Laboratory staff dose small volumes of reagent hundreds of times a day. They need a hand-held, single-channel, adjustable air-displacement pipette for 2 to 20 µL with disposable tips. One hand holds it, doses and drops the tip. It should hang on a relaxed hand between strokes. The thumb must feel where the measured dose ends, then push out the last drop. The set volume must be readable in use and must not drift.

It takes 50 µL micro tips. Their seat is 3.1 mm across the end, widening 0.07 mm per mm for 8 mm. Tips seat 5 mm deep with 0.04 mm of press and need about 12 N to strip.

We will make 100,000 a year. We are a laboratory-instrument firm with assembly, calibration and machining in house. Our suppliers cover castings, sheet metal, extrusions, plastics, rubber, turned and formed metal, springs, electronics, printing and standard hardware.

| Need | Target or limit |
|---|---|
| Error at 20 µL (ISO 8655) | ±1% |
| Reading | 0.05 µL or finer |
| Setting | 25 turns at most, 10–40 N mm |
| Thumb travel, all in | 15 mm at most |
| Thumb force, measured dose | 8 N at most |
| Force step after it | 5 N at least |
| Thumb force, last drop | 30 N at most |
| Air behind the dose | 10 µL at least |
| Uptake if filled from full depth | 40 µL at most |
| Thumb force to drop a tip | 15 N at most |
| Service adjustment | ±0.5 µL at least |
| Length; grip width | 260; 26 mm at most |
| Lowest 75 mm | passes a 10 mm hole |
| Mass | 80 g at most |
| Careless thumb, any control | 50 N |
| Pressing on a tip | 15 N |
| Parts reached by aerosol | removable; 121 °C steam, 20 min |
| Other parts | 4–40 °C, 70% ethanol wipes |
| Factory cost | €20 at most |

**Design reasoning**

**From microlitres to thumb travel**

1. *Piston.* One percent of 20 µL is 0.2 µL. A 3 mm piston would dose in 3 mm, so 0.03 mm of error would use up the whole allowance. A 1 mm piston would need about 27 mm, against the 15 mm limit. I choose 1.64 mm: its area is 2.11 mm², so 10 mm sweeps 21.1 µL and 1% is 0.1 mm. The extra 5.5% is for the air under the piston, which stretches under the liquid's weight. That allowance is an estimate to be tested.

2. *Seals above the slim end.* The seal unit needs a 9 mm thread. With 1 mm of wall it is 11 mm across, too thick for the 10 mm hole even before the ejector goes round it. The seals therefore sit about 100 mm up, and a channel widening from 1 to 3.8 mm joins them to the tip. The price is about 500 µL of air and a long, slender mould core.

**Feeling the end of the dose, then clearing the tip**

3. *A preloaded cup as first stop.* The knob's foot lands in a cup held up by a spring. The spring's rate is about 0.98 N/mm and it is compressed 7.7 mm, so the force steps up by 7.6 N. The cup then moves 2.5 mm and lands on the handle's 2 mm stop wall.

4. *More air without more travel.* The piston alone would need 4.7 mm for 10 µL of air, which makes 15.2 mm in all when set one turn past 20 µL. Instead, the piston's head picks up a 5 mm tube for the last 0.5 mm. The tube adds 19.6 mm² × 0.5 mm = 9.8 µL and the piston's other 2 mm adds 4.2 µL, 14 µL together.

5. *Return.* The main spring has a rate of 0.25 N/mm and starts at 3.6 N. With seal friction the thumb feels about 4 to 7 N over the dose. A small 5 N spring returns the tube. The piston only rests in the spindle's conical socket, so the whole lower end unscrews without undoing the drive.

**One turn, one microlitre**

6. *Thread.* A 0.25 mm lead would take 36 turns. A 1 mm lead gives 2 µL a turn and needs gearing to the display. An M4 × 0.5 spindle gives 1 µL a turn and 18 turns, and can drive the tenths ring directly. It runs in a nut that slides but cannot turn. The nut's ends stop the setting one turn beyond 20 and 2 µL.

7. *Counter.* Electronics would strain the €20 aim. Three moulded rings with two eight-tooth carry pinions show 20.0. The spindle's 6.5 mm hexagon head slides in a drive sleeve that turns the tenths ring. Fifty notches make each click 0.02 µL, and a leaf spring holds the setting with about 17 N mm. The button's cap swivels on a 1.9 mm pivot, so a twisting thumb turns the cap before the knob.

**Dropping a tip that grips with 12 N**

8. *Half travel, double force.* A direct pusher would leave only 3 N for the return spring and all friction. I put a pinion between a rack on the pusher and one in the handle. Its carrier moves 4 mm for 8 mm of thumb. With about 9.4 N of spring force, the thumb gives (12 + 9.4)/2 = 10.7 N plus friction. The sleeve meets the tip after 1 mm and the taper lets go about 0.04/0.07 = 0.6 mm later, so 4 mm is ample.

**What is steamed and what is held**

9. *Lower end.* Cone, ejector sleeve, seal parts and piston head are PVDF, which stands steam at 121 °C. PEEK would too, but its price works against the cost aim. The piston is 316 stainless and the seals are FKM, squeezed 18%.

10. *Grip.* The handle stays out of the steriliser, so ASA serves for it, the hook, its cover and the pusher. Grip and mechanism body are one moulding: a separate inner body would add a tool and a joint between the stops. The bay is open at the back for assembly, and the pusher closes it. A hook over the index finger carries the pipette at rest.

11. *Running parts.* Both moulded nuts, the knob, cap, cup, rings, carrier and ejector pinion are acetal. The drive sleeve and carry pinions that run against the rings are PA6, so acetal does not rub on acetal there.

**Making 100,000 a year**

- Injection moulding, all plastic parts. The handle's bay has 0.01 mm of draft per mm. The handle needs slides and unscrewing cores for M12 × 1 and M14 × 0.75. The cone's channel core must be supported at its thin end. Gates stay off seals and stop faces.
- The adjustment nut is tapped after moulding, because a 0.5 mm pitch is very fine to mould.
- Spindle and counter axle: cold-headed 304. The spindle's threads are rolled, so their blanks are at pitch diameter. The axle is knurled.
- Piston: cut from bar, ground and passivated. Its PVDF head is moulded into a groove.
- Click spring: stamped and bent from 0.15 mm 301, inside radius 0.6 mm.
- Four coil springs of stainless wire. The label is printed and die-cut card; the PC window is moulded and printed.
- Bought: an M2.5 nut and O-rings 1.5 × 1, 5 × 1.5 and 10 × 1.5.

**Assembly, from the open back and both ends**

1. Lay the adjustment nut, click spring and three rings in the handle. Push the drive sleeve through from below.
2. Screw in the spindle from below. Phase the carry pinions and press in their axle.
3. From above, fit the blow-out spring, cup and calibration nut with its friction ring. Add label and window.
4. Fit the carrier with pinion and spring, then the pusher. Snap on the hook and glue in its cover.
5. Push the knob with its grip band onto the spindle's square, lock the nut with thread-locker and snap in the cap.
6. Load the cone with small spring, large O-ring, boost-tube unit, spring support, main spring and piston. Screw it in and push the sleeve on until it latches.
7. Leak-test, weigh deliveries and calibrate.

**Check against the brief**

| Need | Verdict |
|---|---|
| ±1% at 20 µL | To be tested |
| Reading, ≤ 0.05 µL | Met: 0.02 µL a line |
| Setting, ≤ 25 turns, 10–40 N mm | Turns met: 18. Torque, about 18 N mm worked with thread friction, to be tested |
| Travel, ≤ 15 mm | Met: 12.5 mm at 20 µL, 13 mm at the over-range stop |
| Measured-dose force | About 7 N worked; friction to be tested |
| Force step, ≥ 5 N | Met: 7.1 N at the weakest calibration setting |
| Last-drop force | About 24 N: springs 22.5 N plus friction, to be tested |
| Air behind dose, ≥ 10 µL | Met: 14 µL, 13 µL at the worst calibration setting |
| Full-depth uptake, ≤ 40 µL | Met: 35 µL, 36 µL at over-range |
| Tip drop | About 11 N worked; to be tested |
| Service adjustment, ≥ ±0.5 µL | Met: 0.5 mm each way, about 1 µL |
| Length, width, ≤ 260, 26 mm | Met: 230 mm set to 20 µL, 231 mm at most; 23 mm |
| Slim end, 10 mm hole | Met: about 8 mm across at 75 mm |
| Mass, ≤ 80 g | Met: 63 g |
| Tip seat | Drawn as asked: 3.1 mm, widening 0.07 mm per mm for 8 mm |
| 50 N thumb | To be tested, once the pivot's end is wider |
| 15 N on a tip | To be tested: only about 2 MPa at the cone's end, but the slim cone may bow until it leans on the ejector sleeve: alone it buckles near 15 N, so the sleeve's support must be worked out before release |
| Steam | Parts come off; seals and fits to be tested over repeated cycles |
| Ethanol | To be tested, above all on strained ASA snaps |
| 4–40 °C | Fits and dose to be tested at both ends |
| Daily strokes | Life to be agreed with the buyer, then seals and stops run for it |
| Cost | Not costed; quotes needed to set against €20 |

The weak spots stay open:

- At 50 N the pivot's 1 mm flat end presses on the cap with 64 MPa. It is small to keep twist low, and it may dent the acetal. A 1.5 mm flat would bring 28 MPa and must replace it.
- The hexagon must slide, so it has play: about 8° at 2 µL and 13° at 20 µL, or 0.02 and 0.036 µL that the counter cannot see and the setting can drift. A sprung face in the sleeve must take it up.
- The adjustment nut's neck leaves its guide on long strokes and relies on lead-ins to return. Their mouth is 0.9 mm a side wider than its end, but wear is untested.
- The cone's core is very slender, and the channel wide enough for it costs air volume. The moulder must confirm it before tooling.

design.py (build123d, millimetres) builds the pieces and their assembly, and ends with product, the parts list, where each made piece names the folder of its shop programs. Its other words: bodies: what moves as one, the first standing still; joins: how the copies of a body hold; joints: a tree, each at 0 in the pose drawn; holds_by: the pair that keeps a setting, or hand, or load; stops: copies that meet at the end of a range; couples: gears, screws, belts and cables; followers: pushed along until they touch; springs: their two ends; order: each copy with the way it comes from, and how far; show: about six seconds of the product at work; stands: false if it is held, hung or bolted down; tube: a soft hose that may be pinched shut; planet: wheels on a carrier; pushed: stays until it is moved on; bends: pressed aside as the other moves; yearly: how many are made in a year; spec: the ratings, loads, sizes and flows of such a product; turn: leaves its place by turning. Part 1 of 2:

FILE: design.py
"""Adjustable single-channel pipette, 2 to 20 uL, set to 20.0.

X runs along the pipette from the end of the tip cone, the hook points to +Z and the display faces -Y.
Housing pieces share that datum; most small pieces start at their own lower end."""
import functools
import math

from build123d import *


LENGTH = 230
AXIS_HEIGHT = 21.9
DRAFT = 0.01  # mm a mm
PLAY, RUN = 0.1, 0.15  # a side, between mouldings that lie together and that run

# Metering: a turn of the spindle sweeps 1 uL, and 5.5% more for the stretch of the air cushion
PISTON_D, SPINDLE_D, LEAD, TURNS = 1.64, 4, 0.5, 18
STROKE, BLOW_OUT, BOOST = 10, 2.5, 0.5  # filled from the second stop, the 50 uL tip takes up 35 uL
SETTING, FULL = TURNS * LEAD, STROKE + BLOW_OUT
OVERRUN, TRIM = 0.5, 0.5  # the spindle's travel past each end of the range and the calibration nut's each way

# Handle: rows of (x, half width, height above the axis, depth of the oval below it)
HANDLE_X, SHOULDER_X, NECK_TOP, SEAM_Z = 106, 185.3, 204, -8.5
HANDLE_ROWS = [(HANDLE_X, 10.6, 10.8, 15.1), (126, 11.2, 11.6, 15.7), (146, 11.5, 12, 16.2), (166, 11.5, 12, 16.6), (SHOULDER_X, 11.5, 11.8, 17)]
BAY_R, WALL = 8.4, 2.2
BOSS_X, LOWER_WALL_X, UPPER_WALL_X, STOPPER_X = 119, 125.8, 160.5, 184
SEAT_X = STOPPER_X + 2
CONE_THREAD, CONE_PITCH, NECK_THREAD, NECK_PITCH = 12, 1, 14, 0.75
NECK_R, CATCH_X, CATCH, KEEL = 8.7, 198, 0.45, 6.5
HOOK_STEP = CATCH_X - 2 * PLAY
VESTIGE, HOOK_GATE_Z = 0.6, 10  # room for what is left of a gate, and where the hook's lies
LUG = 3.6  # half width
RUNNER_Y, RUNNER_Z = 7.45, -7.2  # the inner edge and the top of the ledges on which the pusher's lower end runs
DISPLAY_X, LABEL_X, DISPLAY_HALF, WINDOW_HALF, LABEL_EDGE = 129.8, 156.5, 4.7, 5.2, -4
PANE_Y, PANE, TONGUE, LABEL, NOTCH_X = -11.2, 1.3, 1.2, 0.2, 171
LABEL_SIZE = SHOULDER_X - TONGUE - LABEL_X - 0.2, DISPLAY_HALF - LABEL_EDGE - 0.6

# Hook: rows of (x and z under the finger, x and z of the widest line, half width)
HOOK_ROWS = [(SHOULDER_X, 11.8, SHOULDER_X, 0, 11.5), (189, 11.8, 191, 0, 11.5), (192.7, 11.8, 196.6, 0, 11.5), (196.4, 11.9, 201.8, 0.7, 11.4),
             (200, 12.7, 205.9, 3.8, 11.1), (203.2, 14.7, 208.7, 8.9, 10.5), (205.4, 17.8, 210.2, 14.7, 9.6), (206.4, 21.7, 210.4, 20.7, 8.7),
             (205.9, 25.8, 209, 26.4, 7.9), (203.9, 29.5, 206, 31, 7.1), (200.6, 32.1, 201.8, 33.9, 6), (197, 33.4, 197.4, 34.7, 4.1),
             (194.8, 34, 194.8, 34.6, 1.5)]
HOOK_TOP = [(204.2, SEAM_Z), (207.5, 0.5), (210.4, 9.5), (211.7, 19), (210.8, 26), (208, 30.8), (204, 34), (199.3, 35.6), (195.7, 34.3), (194.5, 33)]
COVER_TOP = [(210.6, 10.4), (212.3, 19.5), (211.5, 26.2), (208.7, 31.3), (202.9, 35.4)]
COVER_HALF, COVER = (8.2, 4.2), 1.3
PEGS, PEG_D, PEG_X = (15.5, 25), 2, 208.2

# Pusher: rows of (x, half width, depth)
PUSHER_ROWS = [(HANDLE_X, 10.6, 15.1), (118, 11, 15.5), (132, 11.3, 15.9), (146, 11.5, 16.2), (160, 11.5, 16.5), (172, 11.5, 16.7),
               (181, 11.5, 17), (187, 11.4, 17.7), (193, 11.3, 19.9), (199, 11.1, 22.3), (205, 11, 24.5)]
RIM_Z, PUSHER_WALL, EJECT = SEAM_Z - 0.2, 1.4, 8
THUMB = [(204.3, RIM_Z), (198.3, -25)]
BEVEL = [(HANDLE_X, 12.6), (113, 15.9)]
MOUTH, MOUTH_X = (9.2, 13.95), 124  # the pusher's inside where it slides over the sleeve's foot
TAB_X, TAB_LENGTH, TAB_TOP = SHOULDER_X + EJECT, 8.5, -5.7
GROOVE_END, GROOVE_ROOF = TAB_X + TAB_LENGTH, TAB_TOP + PLAY
TAB_GATE_Y, TAB_GATE_D, RELIEF, SHUT_OFF = 8, 1.1, 0.3, 4  # the pusher's gate, and the least depth and the lean of the hook's channel over it
CLAW_X, CLAW_LENGTH, CLAW = 115, 6, 0.8
FOOT_TOP, FOOT_UNDER, ARM_X, CARRIER_X, LATCH_X = -10, -11.4, 112, 118, 122.5
RAIL_IN, RAIL_OUT, RAIL_BOTTOM = 3.8, 5.6, -15.6
GEAR_MODULE, GEAR_TEETH, GEAR_SHIFT, GEAR_TIP = 0.7, 10, 0.4, 4.25
GEAR_X, GEAR_Z, GEAR_HALF, STUB_R = 192, -13.1, 3.6, 1.5
GEAR_R = GEAR_MODULE * GEAR_TEETH / 2
RETURN_Z = -11.6

# Tip cone 10, the standard seat for micro tips of 10 to 50 uL: 3.1 across its end, widening 0.07 a mm for 8 mm
TIP_D, TIP_TAPER, TIP_LENGTH = 3.1, 0.07, 8
SLEEVE_X, COLLAR_X, COLLAR_TOP, COLLAR_R = 6, 95, 110.4, 8
SLEEVE_BORE = [(SLEEVE_X, 1.9), (8.5, 2), (25, 2.28), (91.3, 3.04), (96.5, 6.6), (COLLAR_TOP, 6.75)]
CONE_TOP = LOWER_WALL_X - 0.4

# Piston and seals
CHAMBER_X, TUBE_X, GLAND_X, SUPPORT_X = 95, 102.2, 103.5, 105.4
AIR_CHANNEL = [(0, 0.5), (40, 0.93), (90, 1.85), (CHAMBER_X, 1.9)]  # wide enough for a stiff core
TUBE_D, TUBE_SHOULDER, TUBE_NECK, TUBE_LENGTH, DISC, NOSE = 5, 4.8, 2, 8, 1.2, 1.2
SUPPORT_THREAD, SUPPORT_PITCH, SUPPORT_LENGTH, SLOT, PILOT_R = 9, 0.75, 6.6, 1.6, 2.9
SMALL_CORD, LARGE_CORD, SQUEEZE, SMALL_GLAND = 1, 1.5, 0.18, 1.2  # the greased rings fill 81% and 79% of their glands
DISC_X = TUBE_X - DISC
PISTON_X, PISTON_LENGTH, FLANGE_X = 87, 58.5, 143.5  # with the cone unscrewed and the main spring free, the piston is still in its seal
PISTON_HEAD_X = TUBE_X + TUBE_LENGTH + FULL - BOOST
PISTON_R = PISTON_D / 2
HEAD_FLAT, DISC_R, TUBE_NOTCH = 3.3, 2.2, 0.5  # these leave room for the gates of piston head, O-ring support and boost tube
SMALL_GLAND_R = PISTON_R + SMALL_CORD * (1 - SQUEEZE)
PISTON_PROFILE = [(0, PISTON_R - 0.2), (0.7, PISTON_R), (48, PISTON_R), (48, PISTON_R - 0.15), (50, PISTON_R - 0.15), (50, PISTON_R), (PISTON_LENGTH, PISTON_R)]

# Counter
RING_R, RING_PITCH, TENS_GEAR_X, SCALE_X, DIGITS, CLICKS = 7.5, 6.8, 139.5, 153, 10, 50
MODULE, RING_TEETH, CARRY_TEETH, TOOTH_WIDTH, SECTOR, LOCK = 0.7, 20, 8, 1.3, 1.1, 1.3
TRACK = SECTOR + LOCK + 0.9  # this much of a ring stays smooth, for the carry pinion to lock on
AXLE_Z, AXLE_D, AXLE_LENGTH, KNURL_D, KNURL = -MODULE * (RING_TEETH + CARRY_TEETH) / 2, 1.5, 36, 1.7, 1.8
AXLE_BORE = KNURL_D - 0.08
AXLE_PROFILE = [(0, KNURL_D / 2), (KNURL, KNURL_D / 2), (KNURL + 0.2, AXLE_D / 2), (AXLE_LENGTH - 0.4, AXLE_D / 2), (AXLE_LENGTH, AXLE_D / 2 - 0.15)]
TENS_X = LOWER_WALL_X + WALL + PLAY
UNITS_X = TENS_GEAR_X + TOOTH_WIDTH + PLAY
TENTHS_X = UNITS_X + RING_PITCH
DRIVE_D, DRIVE_TOP_D, DRIVE_FLATS = 10.2, 9.8, 8.8
TOOTH_ANGLE = 360 // RING_TEETH
RING_BORE = DRIVE_D / 2 + RUN
CLICK_R, CLICK_DEPTH, CREST = 7.25, 0.45, 0.15
LEAF, LEAF_WIDTH, LEAF_HALF, LEAF_BEND, LEAF_ANGLE, LEAF_SLOPE = 0.15, 3.5, 7, 0.6, 45, 0.7
LEDGE_Y, LEDGE_Z = 6.2, 7.5
LEAF_BOW = 5.5  # degrees by which each leg of the fitted click spring is bent from flat

# Plunger
HEX_AF, HEX_X, HEX_HEIGHT, SOCKET, THREAD_FROM, SPINDLE_LENGTH = 6.5, 166, 3, 1.2, 10, 63
SQUARE_AF, SQUARE_D, SQUARE_FROM, SQUARE_TO = 2.6, 3.4, 49.5, 55.5  # along the spindle; it passes through the adjustment nut's thread
STUD_D, STUD_PITCH, STUD_FROM, STUD_TO, PIVOT_D = 2.5, 0.45, 56, 59.2, 1.9
SHANK_D, STUD_BLANK = SPINDLE_D - 0.65 * LEAD, STUD_D - 0.65 * STUD_PITCH
PIVOT_PROFILE = [(STUD_TO, PIVOT_D / 2), (SPINDLE_LENGTH - 0.25, PIVOT_D / 2), (SPINDLE_LENGTH, 0.5), (SPINDLE_LENGTH, 0)]
SOCKET_PROFILE = [(SOCKET, 0), (SOCKET, 0.7), (0, 1.7)]
KNOB_X, STEM_D, BAND_X, BAND_TOP, KNOB_TOP, BUTTON_R, DOTS = 200, 7, 222.8, 226.8, 228, 8.5, 10
LOCK_NUT_X, FLOOR_X, LIP_X, GROOVE_R = 222.5, 223.2, 225.6, 7.3
CAP_FLOAT = 0.45
CAP_X = FLOOR_X + CAP_FLOAT
NUT_X = HEX_X + HEX_HEIGHT + OVERRUN
NUT_LENGTH, NUT_FLANGE, NUT_THREAD = KNOB_X - SETTING - OVERRUN - NUT_X, 2, 9
CUP_X, CUP_FLANGE, CUP_FLAT, CHAMBER_R = SEAT_X + BLOW_OUT, 1.2, 5.6, 6.38
GUIDE_R, LEAD_IN = 3.05, 0.4  # the bores that the adjustment nut's neck enters at each stroke
CALIBRATION_X, SPIGOT, BRAKE = 195, 4.5, 2  # the nut's lower end, its plain length and the middle of its friction ring
NECK_THREAD_X = CALIBRATION_X + SPIGOT - 2 * TRIM
DRIVE_X, DRIVE_TOP = LOWER_WALL_X + PLAY, STOPPER_X - NUT_FLANGE - FULL - OVERRUN - 0.5
DRIVE_HEX, DRIVE_WAIST = TENTHS_X - 1, HEX_X + HEX_HEIGHT / 2 - SETTING  # the socket starts, and fits closest at 2 uL

# Coil springs of hard-drawn stainless spring wire (EN 10270-3): wire, outside diameter, active coils, free length, and where they start and end
SPRINGS = {
    "main": (0.6, 7.2, 16, 46, SUPPORT_X + SUPPORT_LENGTH, FLANGE_X),
    "blow-out": (0.8, 12.2, 2.5, 15.5, SEAT_X, CALIBRATION_X - CUP_FLANGE),
    "small": (0.5, 4.8, 5, 9.6, CHAMBER_X, DISC_X),
    "ejector": (0.6, 4.5, 20, 28.5, UPPER_WALL_X + WALL, UPPER_WALL_X + WALL + 20),
}


def outline(*corners):
    """A flat outline through corners (u, v), or (u, v, radius) where they are rounded."""
    with BuildSketch() as flat:
        Polygon(*[c[:2] for c in corners], align=None)
        for u, v, radius in [c for c in corners if len(c) == 3]:
            fillet(flat.vertices().sort_by_distance((u, v))[0], radius)
    return flat.sketch


def turned(*corners, mode=Mode.ADD):
    """Revolves an outline of (x, radius) about X."""
    return revolve(outline(*corners), Axis.X, mode=mode)


def along(flat, x0, x1, mode=Mode.ADD):
    """Extrudes a sketch of (y, z) from x0 to x1."""
    return extrude(Plane.YZ.offset(x0) * flat, x1 - x0, dir=(1, 0, 0), mode=mode)


def across(flat, y0, y1, mode=Mode.ADD):
    """Extrudes a sketch of (x, z) from y0 to y1."""
    return extrude(Plane.XZ.offset(-y0) * flat, y1 - y0, dir=(0, 1, 0), mode=mode)


def block(xs, ys, zs, draft=0.0, mode=Mode.ADD):
    """A block between limits, which narrows by draft from the first z to the second."""
    def face(z, inset):
        (x0, x1), (y0, y1) = [(min(v) + inset, max(v) - inset) for v in (xs, ys)]
        return Face(Wire.make_polygon([(x0, y0, z), (x1, y0, z), (x1, y1, z), (x0, y1, z)]))
    return loft([face(zs[0], 0), face(zs[1], draft * abs(zs[1] - zs[0]))], ruled=True, mode=mode)


def oval(plane, half, up, down, side=1):
    """The grip's section: nearly elliptic above its widest line, fuller below. It runs round the front (side 1) or the back (-1)."""
    points = []
    for k in range(2, 23):
        c, s = side * math.sin(k * math.pi / 12), -side * math.cos(k * math.pi / 12)
        high, power = (up, 2.3) if s > 0 else (down, 3)
        r = (abs(c) ** power + abs(s) ** power) ** (-1 / power)
        points.append(plane.from_local_coords((half * r * c, high * r * s)))
    return Face(Wire([Edge.make_spline(points, parameters=list(range(21))), Edge.make_line(points[-1], points[0])]))


def arch(r, bottom=SEAM_Z - 1):
    """The bay's section: a round roof on drafted sides."""
    with BuildSketch() as flat:
        Circle(r)
        add(outline((-r, 0), (-r + DRAFT * bottom, bottom), (r - DRAFT * bottom, bottom), (r, 0)))
    return flat.sketch


def bay(x0, x1, r=BAY_R, bottom=SEAM_Z - 1):
    """A length of the bay, with drafted ends."""
    with BuildPart() as room:
        along(arch(r, bottom), x0 - 1, x1 + 1)
        block((x0 - DRAFT * 10, x1 + DRAFT * 10), (-12, 12), (-10, 10), DRAFT, Mode.INTERSECT)
    return room.part


def gear(module, count, angles, tip=None, shift=0.0):
    """Involute teeth of a wheel of count teeth, at the given angles, on its root circle."""
    pitch, pressure, backlash = module * count / 2, math.radians(20), 0.1 * module
    base, root, tip = pitch * math.cos(pressure), pitch - (1.25 - shift) * module, tip or pitch + module
    thickness = module * (math.pi / 2 + 2 * shift * math.tan(pressure)) - backlash

    def flank(r, side):
        roll = math.acos(min(base / r, 1))
        half = thickness / (2 * pitch) + math.tan(pressure) - pressure - math.tan(roll) + roll
        return r * math.cos(half), side * r * math.sin(half)

    with BuildSketch() as tooth:
        with BuildLine():
            Polyline(flank(base, 1), flank(root - 0.2, 1), flank(root - 0.2, -1), flank(base, -1))
            for side in (1, -1):
                ThreePointArc(flank(base, side), flank((base + tip) / 2, side), flank(tip, side))
            ThreePointArc(flank(tip, 1), (tip, 0), flank(tip, -1))
        make_face()
    with BuildSketch() as wheel:
        Circle(root)
        add([Rot(Z=angle) * tooth.sketch for angle in angles])
    return wheel.sketch


def rack(side, gaps, back):
    """The rack above (side 1) or below (-1) the ejector pinion, with a tooth each side of the gaps, on a bar that reaches to z = back."""
    pitch, slope, line = math.pi * GEAR_MODULE, math.tan(math.radians(20)), GEAR_Z + side * (GEAR_R + GEAR_SHIFT * GEAR_MODULE)
    half, tip, root = pitch / 4 - 0.03, 0.97 * GEAR_MODULE, GEAR_MODULE
    tooth = [(-half - slope * root, root), (-half + slope * tip, -tip), (half - slope * tip, -tip), (half + slope * root, root)]
    teeth = [(GEAR_X + (k + 0.5) * pitch + u, line + side * v) for k in range(gaps[0] - 1, gaps[1] + 1) for u, v in tooth]
    return outline(*teeth, (teeth[-1][0] - 0.1, back), (teeth[0][0] + 0.1, back))


def ticks(count, width, x0, x1):
    """Engraves a ring's scale."""
    with BuildSketch() as marks:
        with PolarLocations(RING_R, count):
            Rectangle(0.5, width)
    along(marks.sketch, x0, x1, Mode.SUBTRACT)


def disc(r, *places):
    """Circles of radius r about the axis, or at the places."""
    with BuildSketch() as flat:
        with Locations(*places or [(0, 0)]):
            Circle(r)
    return flat.sketch


def hexagon(flats):
    with BuildSketch() as flat:
        RegularPolygon(flats / 2, 6, major_radius=False)
    return flat.sketch


def square(flats):
    with BuildSketch() as flat:
        Rectangle(flats, flats)
    return flat.sketch


def keyed(d, flats):
    """A circle with two flats."""
    with BuildSketch() as flat:
        Circle(d / 2)
        Rectangle(d + 1, flats, mode=Mode.INTERSECT)
    return flat.sketch


def beneath(curve, *corners, inset=0.0):
    """The side outline bounded by a spline, moved toward the finger by inset, and by straight lines through the corners."""
    edge = Edge.make_spline([Vector(*p) for p in curve])
    points = [edge @ (k / 12) + (edge % (k / 12)).rotate(Axis.Z, 90) * inset for k in range(13)]
    with BuildSketch() as flat:
        with BuildLine():
            Spline(*points)
            Polyline(points[-1], *corners, points[0])
        make_face()
    return flat.sketch


def window_plan(inset=0.0):
    """The window's side outline: wide over the display, narrower over the label."""
    start, step, end, half = DISPLAY_X + inset, LABEL_X + 0.4 - inset, SHOULDER_X - 3 * inset, WINDOW_HALF - inset
    return outline((start, -half, 0.5), (step, -half), (step, LABEL_EDGE + inset), (end, LABEL_EDGE + inset), (end, half), (start, half, 0.5))


def handle_bays():
    # the rooms of the counter and of the adjustment nut, with two ledges for the click spring and room for it to bow
    with BuildPart() as rooms:
        add([bay(LOWER_WALL_X + WALL, UPPER_WALL_X), bay(UPPER_WALL_X + WALL, STOPPER_X)])
        for half, top in ((LEAF_HALF + 0.13, LEDGE_Z), (LEDGE_Y + 0.08, LEDGE_Z + 1.2)):
            block((LABEL_X + PLAY, UPPER_WALL_X), (-half, half), (0, top), DRAFT)
    return rooms.part


def collar_room(x):
    # the section of the room round the cone, with a ledge on each side for the pusher's claws
    d = DRAFT * (LOWER_WALL_X - x)
    ledge = [(RUNNER_Y + d, RUNNER_Z - d), (10, RUNNER_Z - d), (10, -10), (RUNNER_Y + d, -10)]
    with BuildSketch() as flat:
        add(arch(BAY_R + d))
        for side in (1, -1):
            add(outline(*[(side * y, z) for y, z in ledge]), mode=Mode.SUBTRACT)
    return Plane.YZ.offset(x) * flat.sketch


@functools.cache
def make_handle():  # the grip and the body that carries the mechanism are one moulding
    inside = PANE_Y + PANE
    with BuildPart() as handle:
        loft([oval(Plane.YZ.offset(x), *sizes) for x, *sizes in HANDLE_ROWS])
        # neck with a head for the hook to snap over and a keel that keys it
        turned((SHOULDER_X, 0), (SHOULDER_X, NECK_R + 0.17), (CATCH_X, NECK_R), (CATCH_X, NECK_R + CATCH),
               (NECK_TOP - 1.5, NECK_R + CATCH), (NECK_TOP, NECK_R - 0.1), (NECK_TOP, 0))
        block((SHOULDER_X, NECK_TOP), (-KEEL, KEEL), (-4, SEAM_Z - 1))
        split(bisect_by=Plane.XY.offset(SEAM_Z))
        fillet(handle.faces().sort_by(Axis.X)[0].edges().sort_by(SortBy.LENGTH)[-1], 0.6)
        # room for the sleeve's collar, the bays, and the ribbed boss for the cone
        loft([collar_room(HANDLE_X), collar_room(LOWER_WALL_X)], mode=Mode.SUBTRACT)
        add(handle_bays(), mode=Mode.SUBTRACT)
        turned((BOSS_X, CONE_THREAD / 2), (BOSS_X, 7.32), (LOWER_WALL_X, 7.4), (LOWER_WALL_X, CONE_THREAD / 2))
        for angle in (0, 90, 180):
            extrude(Rot(X=angle) * outline((BOSS_X + 1, 7), (BOSS_X + 1, 9), (LOWER_WALL_X, 9), (LOWER_WALL_X, 7)), 0.7, both=True)
        # lugs for the counter's axle and the ejector spring, and the fixed rack
        block((LOWER_WALL_X, LOWER_WALL_X + WALL - 0.1), (-LUG, LUG), (SEAM_Z, -12), DRAFT)
        block((UPPER_WALL_X + 0.1, UPPER_WALL_X + WALL - 0.1), (-LUG, LUG), (SEAM_Z, -14), DRAFT)
        across(rack(1, (-2, 0), SEAM_Z + 0.1), PLAY - GEAR_HALF, GEAR_HALF - PLAY)
        # bearings of the drive sleeve, holes for the axle, guide of the nut, and the blow-out spring's chamber
        along(disc(RING_BORE), LOWER_WALL_X, TENS_X, Mode.SUBTRACT)
        along(disc(DRIVE_TOP_D / 2 + PLAY), UPPER_WALL_X - 1, UPPER_WALL_X + WALL + 1, Mode.SUBTRACT)
        along(disc(AXLE_BORE / 2, (0, AXLE_Z)), LOWER_WALL_X, UPPER_WALL_X + WALL, Mode.SUBTRACT)
        turned((STOPPER_X - 1, 0), (STOPPER_X - 1, GUIDE_R + LEAD_IN), (STOPPER_X + PLAY, GUIDE_R + LEAD_IN), (STOPPER_X + 2 * LEAD_IN, GUIDE_R),
               (SEAT_X, GUIDE_R), (SEAT_X, CHAMBER_R - 0.12), (NECK_THREAD_X - 0.5, CHAMBER_R), (NECK_THREAD_X, CHAMBER_R + 0.3),
               (NECK_THREAD_X, NECK_THREAD / 2), (NECK_TOP, NECK_THREAD / 2), (NECK_TOP, 0), mode=Mode.SUBTRACT)
        # window recess, display opening, label bed and a notch for the window's tongue
        across(window_plan(), -13, inside, Mode.SUBTRACT)
        block((DISPLAY_X, LABEL_X), (inside, -6), (-DISPLAY_HALF, DISPLAY_HALF), mode=Mode.SUBTRACT)
        block((LABEL_X, SHOULDER_X), (inside, inside + LABEL), (LABEL_EDGE + 0.4, DISPLAY_HALF), mode=Mode.SUBTRACT)
        block((SHOULDER_X - TONGUE, SHOULDER_X), (inside, inside + 0.65), (-2.1, 2.1), mode=Mode.SUBTRACT)
    return handle.part


def horn(wall=0.0):
    """The hook's flowing body, or the room that lies a wall inside it."""
    rails = [Edge.make_spline(points, parameters=list(range(len(points))))
             for points in ([Vector(r[0], 0, r[1]) for r in HOOK_ROWS], [Vector(r[2], r[4], r[3]) for r in HOOK_ROWS])]
    (_, _, up, down), sections = HANDLE_ROWS[-1], []
    for k in range(2 * len(HOOK_ROWS) - 1):
        under, widest = [Vector(rail.geom_adaptor().Value(k / 2)) for rail in rails]
        middle = Vector(widest.X, 0, widest.Z)
        depth = (under - middle).length
        if not wall or depth > wall + 0.5:
            plane = Plane(middle, (0, 1, 0), (under - middle).rotate(Axis.Y, 90))
            sections.append(oval(plane, widest.Y - wall, depth - wall, depth * down / up + wall).outer_wire())
    return Solid.make_loft(sections)


def cover_plan(inset):
    """The hook cover as seen along the axis."""
    (root, tip), low, high = [half - inset for half in COVER_HALF], COVER_TOP[0][1] + inset, COVER_TOP[-1][1] - 4 * inset
    return outline((-root, low, 1.5), (root, low, 1.5), (tip, high, 2), (-tip, high, 2))


def over_cover(inset):
    """The side outline of all that lies above the cover's face, lowered by inset."""
    x, z = COVER_TOP[-1]
    return beneath(COVER_TOP, (x + 1, z + 2), (220, z + 2), (220, 8), (COVER_TOP[0][0] - 2, 8), inset=inset)


def hook_pocket(wall, inset):
    # the hollow under the cover
    with BuildPart() as pocket:
        loft([Plane.YZ.offset(198) * cover_plan(inset + 0.3), Plane.YZ.offset(216) * cover_plan(inset)])
        add(horn(wall), mode=Mode.INTERSECT)
    return pocket.part


def hook_lower_room():
    # the hook's bore, the grooves for the pusher's tabs and a notch over the window's tongue and its gate
    def grooves(x):
        d = DRAFT * (GROOVE_END - x)
        half = [(9.6 + d, GROOVE_ROOF + d), (9.6 + d, -7.05 - d), (8.4 + d, -7.05 - d), (8.4 + d, -10)]
        return Plane.YZ.offset(x) * outline(*half, *[(-y, z) for y, z in half[::-1]])

    # a channel in the grooves' roof clears the pusher's gate; it leans where it opens into the well, for the mould to shut on
    def relief(x):
        d = DRAFT * (GROOVE_END - x)
        half = TAB_GATE_Y + TAB_GATE_D / 2 + 2 * PLAY + d
        top = GROOVE_ROOF + RELIEF + d + math.tan(math.radians(SHUT_OFF)) * (GROOVE_END - max(x, HOOK_STEP))
        return Plane.YZ.offset(x) * outline((half, -7), (half, top), (-half, top), (-half, -7))

    with BuildPart() as room:
        turned((SHOULDER_X, 0), (SHOULDER_X, NECK_R + 0.24), (HOOK_STEP, NECK_R + 0.05), (HOOK_STEP, 0))
        loft([grooves(SHOULDER_X), grooves(GROOVE_END)])
        loft([relief(x) for x in (SHOULDER_X, HOOK_STEP, GROOVE_END)], ruled=True)
        block((SHOULDER_X, SHOULDER_X + TONGUE - 2 * PLAY + VESTIGE), (PANE_Y + PANE - 0.45, -8), (-2.1, 2.1))
        # a pocket sinks the hook's gate under the face that sits on the handle's shoulder
        block((SHOULDER_X, SHOULDER_X + VESTIGE), (-1.4, 1.4), (NECK_R - 1, HOOK_GATE_Z + 1.1))
    return room.part


@functools.cache
def make_finger_hook():
    with BuildPart() as recess:
        along(cover_plan(-PLAY), 198, 216)
        across(over_cover(COVER), -10, 10, Mode.INTERSECT)
    with BuildPart() as pocket:
        add(hook_pocket(1.7, 0.9))
        for z in PEGS:
            loft([Plane.YZ.offset(198) * disc(2.1, (0, z)), Plane.YZ.offset(216) * disc(1.9, (0, z))], mode=Mode.SUBTRACT)
    with BuildPart() as hook:
        add(horn())
        across(beneath(HOOK_TOP, (180, 30), (180, SEAM_Z)), -13, 13, Mode.INTERSECT)
        fillet(hook.faces().filter_by(GeomType.EXTRUSION)[0].edges().sort_by(SortBy.LENGTH)[-1], 0.5)
        add([recess.part, pocket.part], mode=Mode.SUBTRACT)
        along(disc(PEG_D / 2, *[(0, z) for z in PEGS]), PEG_X - 0.3, 216, Mode.SUBTRACT)
        add(hook_lower_room(), mode=Mode.SUBTRACT)
        # the well round the stem ends in a step that catches under the neck's head; a slot takes the keel
        turned((HOOK_STEP, 0), (HOOK_STEP, NECK_R + CATCH + 0.05), (214, NECK_R + CATCH + 0.25), (214, 0), mode=Mode.SUBTRACT)
        block((HOOK_STEP, 210), (-KEEL - 0.05, KEEL + 0.05), (-10, -4), mode=Mode.SUBTRACT)
    return hook.part


@functools.cache
def make_hook_cover():
    with BuildPart() as cover:
        along(cover_plan(0), 198, 216)
        across(over_cover(COVER), -10, 10, Mode.INTERSECT)
        along(disc(PEG_D / 2 - 0.08, *[(0, z) for z in PEGS]), PEG_X, 216)
        across(over_cover(0), -10, 10, Mode.SUBTRACT)
    return cover.part


@functools.cache
def make_window():
    inside, start, reach = PANE_Y + PANE, DISPLAY_X + PLAY, TONGUE - 2 * PLAY
    with BuildPart() as window:
        across(window_plan(PLAY), PANE_Y, inside)
        chamfer(window.faces().sort_by(Axis.Y)[0].edges(), 0.3)
        # one tongue goes behind the handle's wall, the other under the hook
        block((start, start + 1.1), (inside, -7.1), (-2, 2))
        block((start - TONGUE, start), (-8.1, -7.1), (-2, 2))
        block((SHOULDER_X - reach, SHOULDER_X + reach), (inside - 0.4, inside + 0.6), (-2, 2))
        # pry notch, the line between display and label, and the index mark
        across(disc(1.2, (NOTCH_X, LABEL_EDGE)), PANE_Y, inside, Mode.SUBTRACT)
        block((LABEL_X - 0.4, LABEL_X), (PANE_Y, PANE_Y + 0.2), (-WINDOW_HALF, WINDOW_HALF), mode=Mode.SUBTRACT)
        block((LABEL_X - 2.4, LABEL_X), (PANE_Y, PANE_Y + 0.2), (-0.25, 0.25), mode=Mode.SUBTRACT)
    return window.part


def make_label():
    with BuildPart() as label:
        with BuildSketch():
            RectangleRounded(*LABEL_SIZE, 0.5)
        extrude(amount=LABEL)
    return label.part


def bevel(mode):
    """Takes off the cone that rounds the lower end of the pipette's back."""
    turned(*BEVEL, (BEVEL[1][0], 20), (HANDLE_X, 20), mode=mode)


def thumb_face(inset):
    """The side outline of all that lies beyond the pusher's thumb face, moved in by inset."""
    (x0, z0), (x1, z1) = THUMB
    return outline((x0 - inset, z0), (x1 - inset, z1), (210, z1), (210, z0))


def mouth(x, inset=0.0):
    """The pusher's inside section near its lower end."""
    half, depth = [size + DRAFT * (MOUTH_X - x) - inset for size in MOUTH]
    return oval(Plane.YZ.offset(x), half, depth, depth, -1)


@functools.cache
def make_pusher():
    # claws that snap over the handle's ledges, on lips that guide the sleeve's foot, and tabs that run under the hook
    shank, barb, catch = RUNNER_Y - PLAY, RUNNER_Y + CLAW, RUNNER_Z + PLAY
    claw = [(6.15, FOOT_TOP + 0.12), (8.8, FOOT_TOP + 0.12), (9.2, RIM_Z), (shank, RIM_Z), (shank, catch), (barb, catch), (barb, catch + 0.3),
            (shank - 0.1, TAB_TOP), (6.25, TAB_TOP)]
    tab = [(KEEL + 0.21, RIM_Z), (8.25, RIM_Z), (8.25, -6.95), (9.45, -6.95), (9.45, TAB_TOP), (7.4, TAB_TOP), (KEEL + 0.21, -6.6)]
    with BuildPart() as hollow:
        loft([oval(Plane.YZ.offset(x), half - PUSHER_WALL, 11, depth - PUSHER_WALL, -1) for x, half, depth in PUSHER_ROWS])
        block((MOUTH_X, 210), (-13, 13), (RIM_Z, -25), mode=Mode.INTERSECT)
        across(thumb_face(1.6), -13, 13, Mode.SUBTRACT)
        for side in (1, -1):  # twin racks and the tabs' feet
            across(rack(-1, (0, 2), -25), *sorted((side * 0.5, side * (GEAR_HALF - PLAY))), Mode.SUBTRACT)
            block((TAB_X - 0.16, TAB_X + TAB_LENGTH + 0.16), (side * (KEEL + 0.05), side * 13), (-24.7, RIM_Z), DRAFT, Mode.SUBTRACT)
    with BuildPart() as pusher:
        loft([oval(Plane.YZ.offset(x), half, 12, depth, -1) for x, half, depth in PUSHER_ROWS])
        split(bisect_by=Plane.XY.offset(RIM_Z), keep=Keep.BOTTOM)
        across(thumb_face(0), -13, 13, Mode.SUBTRACT)
        fillet(pusher.faces().sort_by(Axis.X)[-1].edges().sort_by(Axis.Z)[0], 2)
        bevel(Mode.SUBTRACT)
        across(outline((100, RIM_Z), (109.4, RIM_Z), (112.5, -17), (100, -17)), -13, 13, Mode.SUBTRACT)
        loft([mouth(HANDLE_X), mouth(MOUTH_X)], mode=Mode.SUBTRACT)
        add(hollow.part, mode=Mode.SUBTRACT)
        for side in (1, -1):
            along(outline(*[(side * y, z) for y, z in claw]), CLAW_X, CLAW_X + CLAW_LENGTH)
            along(outline(*[(side * y, z) for y, z in tab]), TAB_X, TAB_X + TAB_LENGTH)
        with BuildSketch(Plane.XY.offset(-13)):  # slot through which the sleeve's latch is pressed
            with Locations((LATCH_X + 2, 0)):
                SlotOverall(7, 3)
        extrude(amount=-4, mode=Mode.SUBTRACT)
    return pusher.part


@functools.cache
def make_carrier():
    stop, seat, end = UPPER_WALL_X - PLAY, SPRINGS["ejector"][-1], GEAR_X + STUB_R + 1.7
    with BuildPart() as carrier:
        block((CARRIER_X, end), (-RAIL_OUT, RAIL_OUT), (SEAM_Z - PLAY, RAIL_BOTTOM), DRAFT)
        across(outline((CARRIER_X - 1, -12.65), (126, -12.65), (183, -14.4), (GEAR_X - 2, RAIL_BOTTOM), (CARRIER_X - 1, -16)), -6, 6, Mode.SUBTRACT)
        for xs in ((LATCH_X, stop - 1.8), (stop, seat), (seat + 2, end + 1)):
            block(xs, (-RAIL_IN - 0.06, RAIL_IN + 0.06), (SEAM_Z, RAIL_BOTTOM), DRAFT, Mode.SUBTRACT)
        # two stops behind the handle's lug hold it against its spring, and the pinion in time, until the pusher and the hook are on
        block((stop - 3, stop + 1), (1 - LUG, LUG - 1), (SEAM_Z, RAIL_BOTTOM), DRAFT, Mode.SUBTRACT)
        block((CARRIER_X - 1, LATCH_X + 1), (-RAIL_IN - 0.06, RAIL_IN + 0.06), (SEAM_Z, FOOT_UNDER - PLAY), DRAFT, Mode.SUBTRACT)
        along(disc(1.45, (0, RETURN_Z)), seat - 15, seat + 1)
        # bearings, into which the pinion's stubs snap through a narrower throat
        across(disc(STUB_R + PLAY, (GEAR_X, GEAR_Z)), -6, 6, Mode.SUBTRACT)
        throat = [(STUB_R - 0.3, GEAR_Z + 0.9), (STUB_R - 0.3, GEAR_Z + 1.5), (STUB_R + 0.3, SEAM_Z)]
        across(outline(*[(GEAR_X + u, z) for u, z in throat], *[(GEAR_X - u, z) for u, z in throat[::-1]]), -6, 6, Mode.SUBTRACT)
    return carrier.part


def make_ejector_pinion():
    with BuildSketch() as teeth:
        add(gear(GEAR_MODULE, GEAR_TEETH, range(90, 450, 360 // GEAR_TEETH), GEAR_TIP, GEAR_SHIFT))
        fillet(teeth.vertices().sort_by_distance((0, 0))[:2 * GEAR_TEETH], 0.3 * GEAR_MODULE)
    with BuildPart() as pinion:
        along(teeth.sketch, -GEAR_HALF, GEAR_HALF)
        along(disc(STUB_R), -RAIL_OUT + PLAY, RAIL_OUT - PLAY)
        turned((-RAIL_OUT, 0), (-RAIL_OUT, 0.7), (0, 0.64), (RAIL_OUT, 0.7), (RAIL_OUT, 0), mode=Mode.SUBTRACT)
    return pinion.part


@functools.cache
def make_ejector_sleeve():
    with BuildPart() as foot:
        loft([mouth(HANDLE_X, 0.3), mouth(LATCH_X + 3, 0.12)])
        across(outline((HANDLE_X, RIM_Z - 0.05), (COLLAR_TOP, RIM_Z), (COLLAR_TOP, FOOT_TOP + 0.05), (LATCH_X + 2.5, FOOT_TOP - 0.1),
                       (LATCH_X + 2.5, FOOT_UNDER + 0.2), (LATCH_X + 0.7, FOOT_UNDER - 0.8), (LATCH_X + 0.2, FOOT_UNDER - 0.8),
                       (LATCH_X + 0.2, FOOT_UNDER), (ARM_X, FOOT_UNDER), (ARM_X, -15), (HANDLE_X, -15)), -10, 10, Mode.INTERSECT)
        bevel(Mode.SUBTRACT)
        for side in (1, -1):  # leaves the latch's arm, and two wings with a lead-in
            block((CARRIER_X, LATCH_X + 3), (side * 2.5, side * 10), (-9, -13), mode=Mode.SUBTRACT)
            block((ARM_X, CARRIER_X), (side * 2.5, side * 3.5), (-9, -13), mode=Mode.SUBTRACT)
            across(outline((CARRIER_X - 2, FOOT_TOP + 0.3), (CARRIER_X, FOOT_TOP - 0.6), (CARRIER_X, FOOT_TOP + 0.3)), side * 3, side * 10, Mode.SUBTRACT)
    with BuildPart() as sleeve:
        turned((SLEEVE_X, 0), (SLEEVE_X, 2.6, 0.2), (25, 3.5, 300), (91.6, 4.15, 6), (COLLAR_X, COLLAR_R - 0.1, 0.6), (COLLAR_TOP, COLLAR_R + 0.06), (COLLAR_TOP, 0))
        block((HANDLE_X, COLLAR_TOP), (-4.5, 4.5), (-6, RIM_Z - 0.1))
        add(foot.part)  # its plate runs under the pusher's lips and latches in the carrier
        block((HANDLE_X + 1.8, COLLAR_TOP), (-3, 3), (FOOT_TOP + 0.05, -COLLAR_R - 0.15), mode=Mode.SUBTRACT)
        turned((SLEEVE_X, 0), *SLEEVE_BORE, (COLLAR_TOP, 0), mode=Mode.SUBTRACT)
    return sleeve.part


@functools.cache
def make_tip_cone():
    gland, thread = TUBE_D / 2 + LARGE_CORD * (1 - SQUEEZE), CONE_THREAD / 2
    socket, socket_top = SUPPORT_THREAD / 2, SUPPORT_X + SUPPORT_LENGTH
    with BuildPart() as cone:
        turned((0, 0), (0, TIP_D / 2, 0.2), (TIP_LENGTH, (TIP_D + TIP_TAPER * TIP_LENGTH) / 2), (91.3, 2.8), (94, 3.8), (101, 4.3), (103.5, 6.3),
               (BOSS_X, 6.5), (BOSS_X, thread), (CONE_TOP - 0.5, thread), (CONE_TOP, thread - 0.5), (CONE_TOP, 0))
        for angle in range(0, 360, 90):  # ribs for the service spanner
            extrude(Rot(X=angle) * outline((94.5, 3), (94.5, 3.8), (98.5, 6.1), (103.5, 6.2), (103.5, 3)), 0.6, both=True)
        # air channel, small spring's chamber, gland of the large O-ring and the spring support's thread
        turned((0, 0), *AIR_CHANNEL, (CHAMBER_X, 2.6), (GLAND_X, 2.7), (GLAND_X, gland), (SUPPORT_X, gland),
               (SUPPORT_X, socket), (socket_top, socket), (socket_top, socket + 0.05), (CONE_TOP, socket + 0.19), (CONE_TOP, 0), mode=Mode.SUBTRACT)
    return cone.part


def make_boost_tube():  # a funnel leads the piston in
    floor, bore = NOSE + SMALL_GLAND, PISTON_R + PLAY
    with BuildPart() as tube:
        turned((0, SMALL_GLAND_R), (0, TUBE_D / 2, 0.3), (TUBE_SHOULDER, TUBE_D / 2), (TUBE_SHOULDER, TUBE_NECK), (TUBE_LENGTH, TUBE_NECK - 0.03),
               (TUBE_LENGTH, 1.4), (TUBE_LENGTH - 1, bore + 0.05), (floor, bore), (floor, SMALL_GLAND_R))
        block((TUBE_LENGTH - TUBE_NOTCH, TUBE_LENGTH), (-0.8, 0.8), (0, TUBE_D), mode=Mode.SUBTRACT)  # a notch keeps the gate's vestige under the rim
    return tube.part


def make_o_ring_support():  # its disc seats on the tube, its nose shuts the gland, and its spigot enters the small spring
    bore, nose = PISTON_R + PLAY, SMALL_GLAND_R - 0.05
    with BuildPart() as support:
        turned((-1.2, bore), (-1.2, 1.5), (-0.6, 1.8), (0, 1.8), (0, DISC_R), (DISC, DISC_R), (DISC, nose), (DISC + NOSE, nose, 0.25), (DISC + NOSE, bore))
    return support.part


def make_spring_support():  # the boost tube's fixed stop; the tube ends under its screwdriver slot
    ledge, top, r, bore = TUBE_X + TUBE_SHOULDER - SUPPORT_X, SUPPORT_LENGTH + SLOT, SUPPORT_THREAD / 2, TUBE_NECK + PLAY
    with BuildPart() as support:
        turned((0, TUBE_D / 2 + PLAY), (0, r), (SUPPORT_LENGTH, r), (SUPPORT_LENGTH, PILOT_R), (top, PILOT_R), (top, bore + 0.04),
               (SUPPORT_LENGTH - SLOT, bore), (ledge, bore + 0.04), (ledge, TUBE_D / 2 + PLAY))
        block((SUPPORT_LENGTH - SLOT, top), (-r, r), (-0.6, 0.6), mode=Mode.SUBTRACT)
    return support.part


def make_piston():  # with a lead-in for the seal and a groove that keys the head
    with BuildPart() as piston:
        turned((0, 0), *PISTON_PROFILE, (PISTON_LENGTH, 0))
    return piston.part


def make_piston_head():  # its nose reaches through the spring support to the boost tube
    flange, tip = FLANGE_X - PISTON_HEAD_X, HEX_X + SOCKET - PISTON_HEAD_X
    with BuildPart() as head:
        turned((0, 0), (0, 1.7), (1, 1.85), (4.8, 1.85), (6, 2.4), (flange - 3, 2.4), (flange - 2, PILOT_R), (flange, PILOT_R), (flange, 3.8),
               (flange + 1.5, 3.8), (flange + 1.5, 1.7, 0.8), (tip - 1.6, 1.7), (tip, 0.6), (tip, 0))
        split(bisect_by=Plane.XY.offset(HEAD_FLAT), keep=Keep.BOTTOM)  # a flat keeps the gate's vestige off the drive sleeve
        add(Pos(X=PISTON_X - PISTON_HEAD_X) * make_piston(), mode=Mode.SUBTRACT)
    return head.part


def make_spindle():  # above the metering thread: a shoulder and a square for the knob, a stud for the lock nut and a pivot for the cap
    with BuildPart() as spindle:
        along(square(SQUARE_AF), SQUARE_FROM, SQUARE_TO)
        along(disc(SQUARE_D / 2), SQUARE_FROM, SQUARE_TO, Mode.INTERSECT)
        along(hexagon(HEX_AF), 0, HEX_HEIGHT)
        turned((HEX_HEIGHT, 0), (HEX_HEIGHT, SHANK_D / 2), (THREAD_FROM, SHANK_D / 2), (THREAD_FROM, SPINDLE_D / 2),
               (SQUARE_FROM, SPINDLE_D / 2), (SQUARE_FROM, 0))
        turned((SQUARE_TO, 0), (SQUARE_TO, STUD_BLANK / 2), (STUD_FROM, STUD_BLANK / 2), (STUD_FROM, STUD_D / 2), (STUD_TO, STUD_D / 2), *PIVOT_PROFILE)
        turned((0, 0), *SOCKET_PROFILE, mode=Mode.SUBTRACT)
    return spindle.part


def make_adjustment_nut():  # its necks are the stops, a turn past 20 and 2 uL
    top, r = STOPPER_X - NUT_X, SPINDLE_D / 2
    with BuildPart() as nut:
        add(bay(top - NUT_FLANGE, top, BAY_R - RUN, -7))
        turned((0, 0), (0, 3.05), (top - 1, 3.19), (top - 1, 2.94), (NUT_LENGTH - 2 * LEAD_IN, 2.88), (NUT_LENGTH, 2.52), (NUT_LENGTH, 0))
        turned((0, 0), (0, r + 0.2), (NUT_LENGTH - NUT_THREAD, r + 0.07), (NUT_LENGTH - NUT_THREAD, r), (NUT_LENGTH, r), (NUT_LENGTH, 0), mode=Mode.SUBTRACT)
    return nut.part


def make_stop_cup():  # a flat on its flange keeps the gate's vestige off the handle's bore
    floor, top = KNOB_X - STROKE - CUP_X, CALIBRATION_X - CUP_X
    with BuildPart() as cup:
        turned((0, GUIDE_R + LEAD_IN), (0, 4.95, 0.4), (top - CUP_FLANGE, 5.05), (top - CUP_FLANGE, 6.2), (top, 6.2), (top, 3.8 + LEAD_IN),
               (top - 2 * LEAD_IN, 3.8), (floor, 3.7), (floor, GUIDE_R), (2 * LEAD_IN, GUIDE_R))
        split(bisect_by=Plane.XY.offset(CUP_FLAT), keep=Keep.BOTTOM)
    return cup.part


def make_calibration_nut():  # an O-ring in its groove keeps it from turning while the cup is pushed away
    top, r, bore = NECK_TOP - CALIBRATION_X, NECK_THREAD / 2, STEM_D / 2 + PLAY
    plain, groove = CHAMBER_R - RUN, CHAMBER_R - LARGE_CORD * 0.85  # the ring passes inside the crests of the neck's thread
    with BuildPart() as nut:
        turned((0, bore + 0.09), (0, plain), (BRAKE - 1, plain), (BRAKE - 1, groove), (BRAKE + 1, groove), (BRAKE + 1, plain), (SPIGOT, plain),
               (SPIGOT, r), (top, r), (top, bore))
        along(disc(0.8, (5.2, 0), (0, 5.2), (-5.2, 0), (0, -5.2)), top - 2.5, top, Mode.SUBTRACT)
    return nut.part


def make_knob():
    band, band_top, top, floor, lip = [x - KNOB_X for x in (BAND_X, BAND_TOP, KNOB_TOP, FLOOR_X, LIP_X)]
    shoulder, seat = HEX_X + SQUARE_FROM - KNOB_X, LOCK_NUT_X - KNOB_X
    r, stem = SPINDLE_D / 2, STEM_D / 2
    with BuildPart() as knob:
        turned((0, r + 0.2), (0, stem), (band - 1.9, stem, 1.5), (band - 1, GROOVE_R - 0.6, 1.5), (band, GROOVE_R + 0.4), (band, GROOVE_R),
               (band_top, GROOVE_R), (band_top, BUTTON_R - 0.2), (top, BUTTON_R - 0.2, 0.6), (top, 6.15), (floor, 6.1), (floor, 4),
               (seat, 3.9), (seat, 0), (shoulder, 0), (shoulder, r + 0.05))
        # a push fit on the spindle's square, down to its shoulder
        along(square(SQUARE_AF - 0.04), shoulder, seat, Mode.SUBTRACT)
        for side in (1, -1):  # two lips hold the cap; the windows under them key the band
            with BuildSketch() as catch:
                with Locations((side * 6, 0)):
                    Rectangle(2, 5)
                Circle(6.3, mode=Mode.INTERSECT)
                Circle(5.55, mode=Mode.SUBTRACT)
            along(catch.sketch, lip, lip + 1)
            block((floor, lip), (side * 4, side * 9), (-2.5, 2.5), mode=Mode.SUBTRACT)
    return knob.part


def make_grip_band():
    width = BAND_TOP - BAND_X
    with BuildPart() as band:
        turned((0, GROOVE_R), (0, BUTTON_R - 0.6), (width / 2, BUTTON_R + 0.05, 5), (width, BUTTON_R - 0.1), (width, GROOVE_R))
        with Locations(*[Rot(X=k * 360 / DOTS) * Pos(width / 2, BUTTON_R - 0.4) for k in range(DOTS)]):
            Sphere(0.7, rotation=(90, 0, 0))
        for side in (1, -1):  # lugs
            block((FLOOR_X + 0.05 - BAND_X, LIP_X - 0.05 - BAND_X), (side * 6.7, side * 7.5), (-2.45, 2.45))
    return band.part


def make_button_cap():  # its bead snaps under the knob's lips; its boss swivels on the spindle's pivot and keeps its rim clear of the knob
    under, top, bead, boss, floor = [x - CAP_X for x in (KNOB_TOP + CAP_FLOAT, LENGTH, LIP_X - CAP_FLOAT, HEX_X + STUD_TO + 0.3, HEX_X + SPINDLE_LENGTH)]
    bore = PIVOT_D / 2 + 0.06
    with BuildPart() as cap:
        turned((0, 4.5), (0, 5.4), (bead - 0.8, 5.95), (bead, 5.95), (bead, 5.38), (under, 5.38), (under, 7.7), (top - 0.4, 6.3, 2), (top, 2.5, 20), (top, 0),
               (floor, 0), (floor, bore), (boss, bore), (boss, 2), (top - 1.6, 2.05, 0.4), (top - 1.6, 4.44, 0.5))
    return cap.part


def make_drive_sleeve():
    barb, step, socket, waist, top = [x - DRIVE_X for x in (TENS_X + 0.3, TENTHS_X, DRIVE_HEX, DRIVE_WAIST, DRIVE_TOP)]
    with BuildPart() as sleeve:
        along(disc(DRIVE_D / 2), 0, step)
        along(keyed(DRIVE_TOP_D, DRIVE_FLATS), step, top)
        turned((top - 1, DRIVE_TOP_D / 2), (top, DRIVE_FLATS / 2 + PLAY), (top, 6), (top - 1, 6), mode=Mode.SUBTRACT)
        # two barbed fingers catch behind the lower wall and keep it in when the cone is off
        turned((barb, 5), (barb, RING_BORE + 0.35), (barb + 0.4, RING_BORE + 0.35), (barb + 1.8, 5))
        with BuildSketch() as beside:
            Circle(6)
            Circle(DRIVE_D / 2, mode=Mode.SUBTRACT)
            Rectangle(12, 3, mode=Mode.SUBTRACT)
        along(beside.sketch, 0, step, Mode.SUBTRACT)
        for side in (1, -1):
            block((0, 9), (-6, 6), (side * 1.5, side * 2.5), mode=Mode.SUBTRACT)
        turned((0, 0), (0, 4.3), (socket, 4.11), (socket, 0), mode=Mode.SUBTRACT)
        loft([Plane.YZ.offset(x) * hexagon(HEX_AF + play) for x, play in ((socket, 0.46), (waist, 0.24), (top, 0.42))], ruled=True, mode=Mode.SUBTRACT)
    return sleeve.part


def carry_teeth():
    # gives a ring, at its lower end, the two teeth that carry and the notch that frees the pinion
    notch = 270 + TOOTH_ANGLE
    pair = gear(MODULE, RING_TEETH, (notch - TOOTH_ANGLE / 2, notch + TOOTH_ANGLE / 2), RING_R - 0.06)
    with BuildSketch() as gap:
        add(Rot(Z=notch) * outline((0, 0), (8, -0.95), (8, 0.95)))
        add(pair, mode=Mode.SUBTRACT)
    along(pair, 0, SECTOR)
    along(gap.sketch, SECTOR, SECTOR + LOCK, Mode.SUBTRACT)


def ring_gear(x):
    # gives a ring the teeth by which the pinion moves it on
    along(gear(MODULE, RING_TEETH, range(TOOTH_ANGLE // 2, 360, TOOTH_ANGLE), RING_R - 0.03), x, x + TOOTH_WIDTH)


def make_tens_ring():
    drum = TENS_GEAR_X - TENS_X
    with BuildPart() as ring:
        turned((0, 0), (0, 6.8), (drum - 4.3, 6.9), (drum - 4.3, RING_R - 0.05), (drum, RING_R), (drum, 0))
        ticks(DIGITS, 0.6, drum - 4.3, drum - 1)
        ring_gear(drum)
        # its bore clears the drive sleeve's barbs
        turned((0, 0), (0, 5.88), (2.4, 5.84), (2.4, RING_BORE + 0.06), (drum + TOOTH_WIDTH, RING_BORE - 0.04), (drum + TOOTH_WIDTH, 0), mode=Mode.SUBTRACT)
    return ring.part


def make_units_ring():
    drum = TENS_GEAR_X + RING_PITCH - UNITS_X
    with BuildPart() as ring:
        turned((SECTOR, 0), (SECTOR, RING_R - 0.03), (TRACK, RING_R), (drum, RING_R - 0.02), (drum, 0))
        carry_teeth()
        ticks(DIGITS, 0.6, TRACK, drum)
        ring_gear(drum)
        turned((0, 0), (0, RING_BORE + 0.03), (drum + TOOTH_WIDTH, RING_BORE - 0.04), (drum + TOOTH_WIDTH, 0), mode=Mode.SUBTRACT)
    return ring.part

def make_tenths_ring():  # the scale starts beyond the locking track
    scale_at, drum, top = SCALE_X - TENTHS_X, LABEL_X - TENTHS_X, UPPER_WALL_X - PLAY - TENTHS_X
    with BuildSketch() as clicks:  # a notch for each line of the scale, 0.02 uL
        corners = [Vector(0, CLICK_R - CLICK_DEPTH * (k % 2 == 0)).rotate(Axis.Z, k * 180 / CLICKS) for k in range(2 * CLICKS)]
        Polygon(*corners, align=None)
        fillet(clicks.vertices().sort_by_distance((0, 0))[CLICKS:], CREST)
    with BuildPart() as ring:
        turned((SECTOR, 0), (SECTOR, RING_R - 0.04), (scale_at, RING_R), (drum, RING_R - 0.04), (drum, 0))
        carry_teeth()
        ticks(DIGITS, 0.6, scale_at, drum)
        ticks(CLICKS, 0.35, drum - 2, drum)
        along(clicks.sketch, drum, top)
        # its bore has a lead-in for the drive sleeve's flats
        along(keyed(DRIVE_TOP_D - 0.04, DRIVE_FLATS - 0.04), 0, top, Mode.SUBTRACT)
        turned((0, 0), (0, DRIVE_TOP_D / 2 - 0.05), (1, DRIVE_FLATS / 2 - PLAY), (1, 0), mode=Mode.SUBTRACT)
    return ring.part


def make_carry_pinion():  # eight teeth, of which four are long and lock on the drum
    short, end = TOOTH_WIDTH + SECTOR - 2 * PLAY, RING_PITCH - 2 * PLAY
    with BuildPart() as pinion:
        along(gear(MODULE, CARRY_TEETH, range(0, 360, 45)), 0, short)
        along(gear(MODULE, CARRY_TEETH, range(45, 360, 90)), short, short + LOCK)
        # the hub's end tapers, to pass inside the gate's vestige on the next pinion
        turned((0, 0), (0, 1.6), (end - 1, 1.6), (end, 1.2), (end, 0))
        along(disc(AXLE_D / 2 + 0.08), 0, RING_PITCH, Mode.SUBTRACT)
    return pinion.part


def make_click_spring():  # lies across the bay under two ledges; drawn as it sits, bowed by the notch that its nose presses into
    bow, angle, mid = math.radians(LEAF_BOW), math.radians(LEAF_ANGLE - LEAF_BOW), LEAF_BEND + LEAF / 2
    slope = LEAF_SLOPE + mid * (math.tan(angle) + math.tan((angle + bow) / 2))
    run, drop = slope * math.cos(angle), slope * math.sin(angle)
    end, knee = [(LEDGE_Y - y) * math.tan(bow) for y in (LEAF_HALF, run)]
    with BuildPart() as leaf:
        with BuildSketch(Plane.YZ):
            with BuildLine():
                FilletPolyline((-LEAF_HALF, end), (-run, knee), (0, knee - drop), (run, knee), (LEAF_HALF, end), radius=mid)
                offset(amount=LEAF / 2, kind=Kind.INTERSECTION)
            make_face()
        extrude(amount=LEAF_WIDTH, dir=(1, 0, 0))
        block((0, LEAF_WIDTH), (-LEAF_HALF, LEAF_HALF), (-2, 1), mode=Mode.INTERSECT)
    return leaf.part


def make_spring(name):  # the room that its coils fill
    wire, outer, _, _, start, end = SPRINGS[name]
    with BuildPart() as spring:
        with BuildSketch():
            Circle(outer / 2)
            Circle(outer / 2 - wire, mode=Mode.SUBTRACT)
        extrude(amount=end - start)
    return spring.part


def make_o_ring(bore, cord):
    with BuildPart() as ring:
        Torus((bore + cord) / 2, cord / 2)
    return ring.part


def make_counter_axle():  # its thick end is knurled and bites in the lower lug
    with BuildPart() as axle:
        turned((0, 0), *AXLE_PROFILE, (AXLE_LENGTH, 0))
    return axle.part


def make_lock_nut():
    with BuildPart() as nut:
        extrude(hexagon(5), 2)
        Hole(STUD_D / 2)
    return nut.part


def at(x, y=0, z=0):
    """A point given from the pipette's axis."""
    return [x, y, z + AXIS_HEIGHT]


def laid(x, z=0):
    """Lays a piece that is built along Z on the pipette's axis."""
    return Pos(*at(x, 0, z)) * Rot(Y=90)
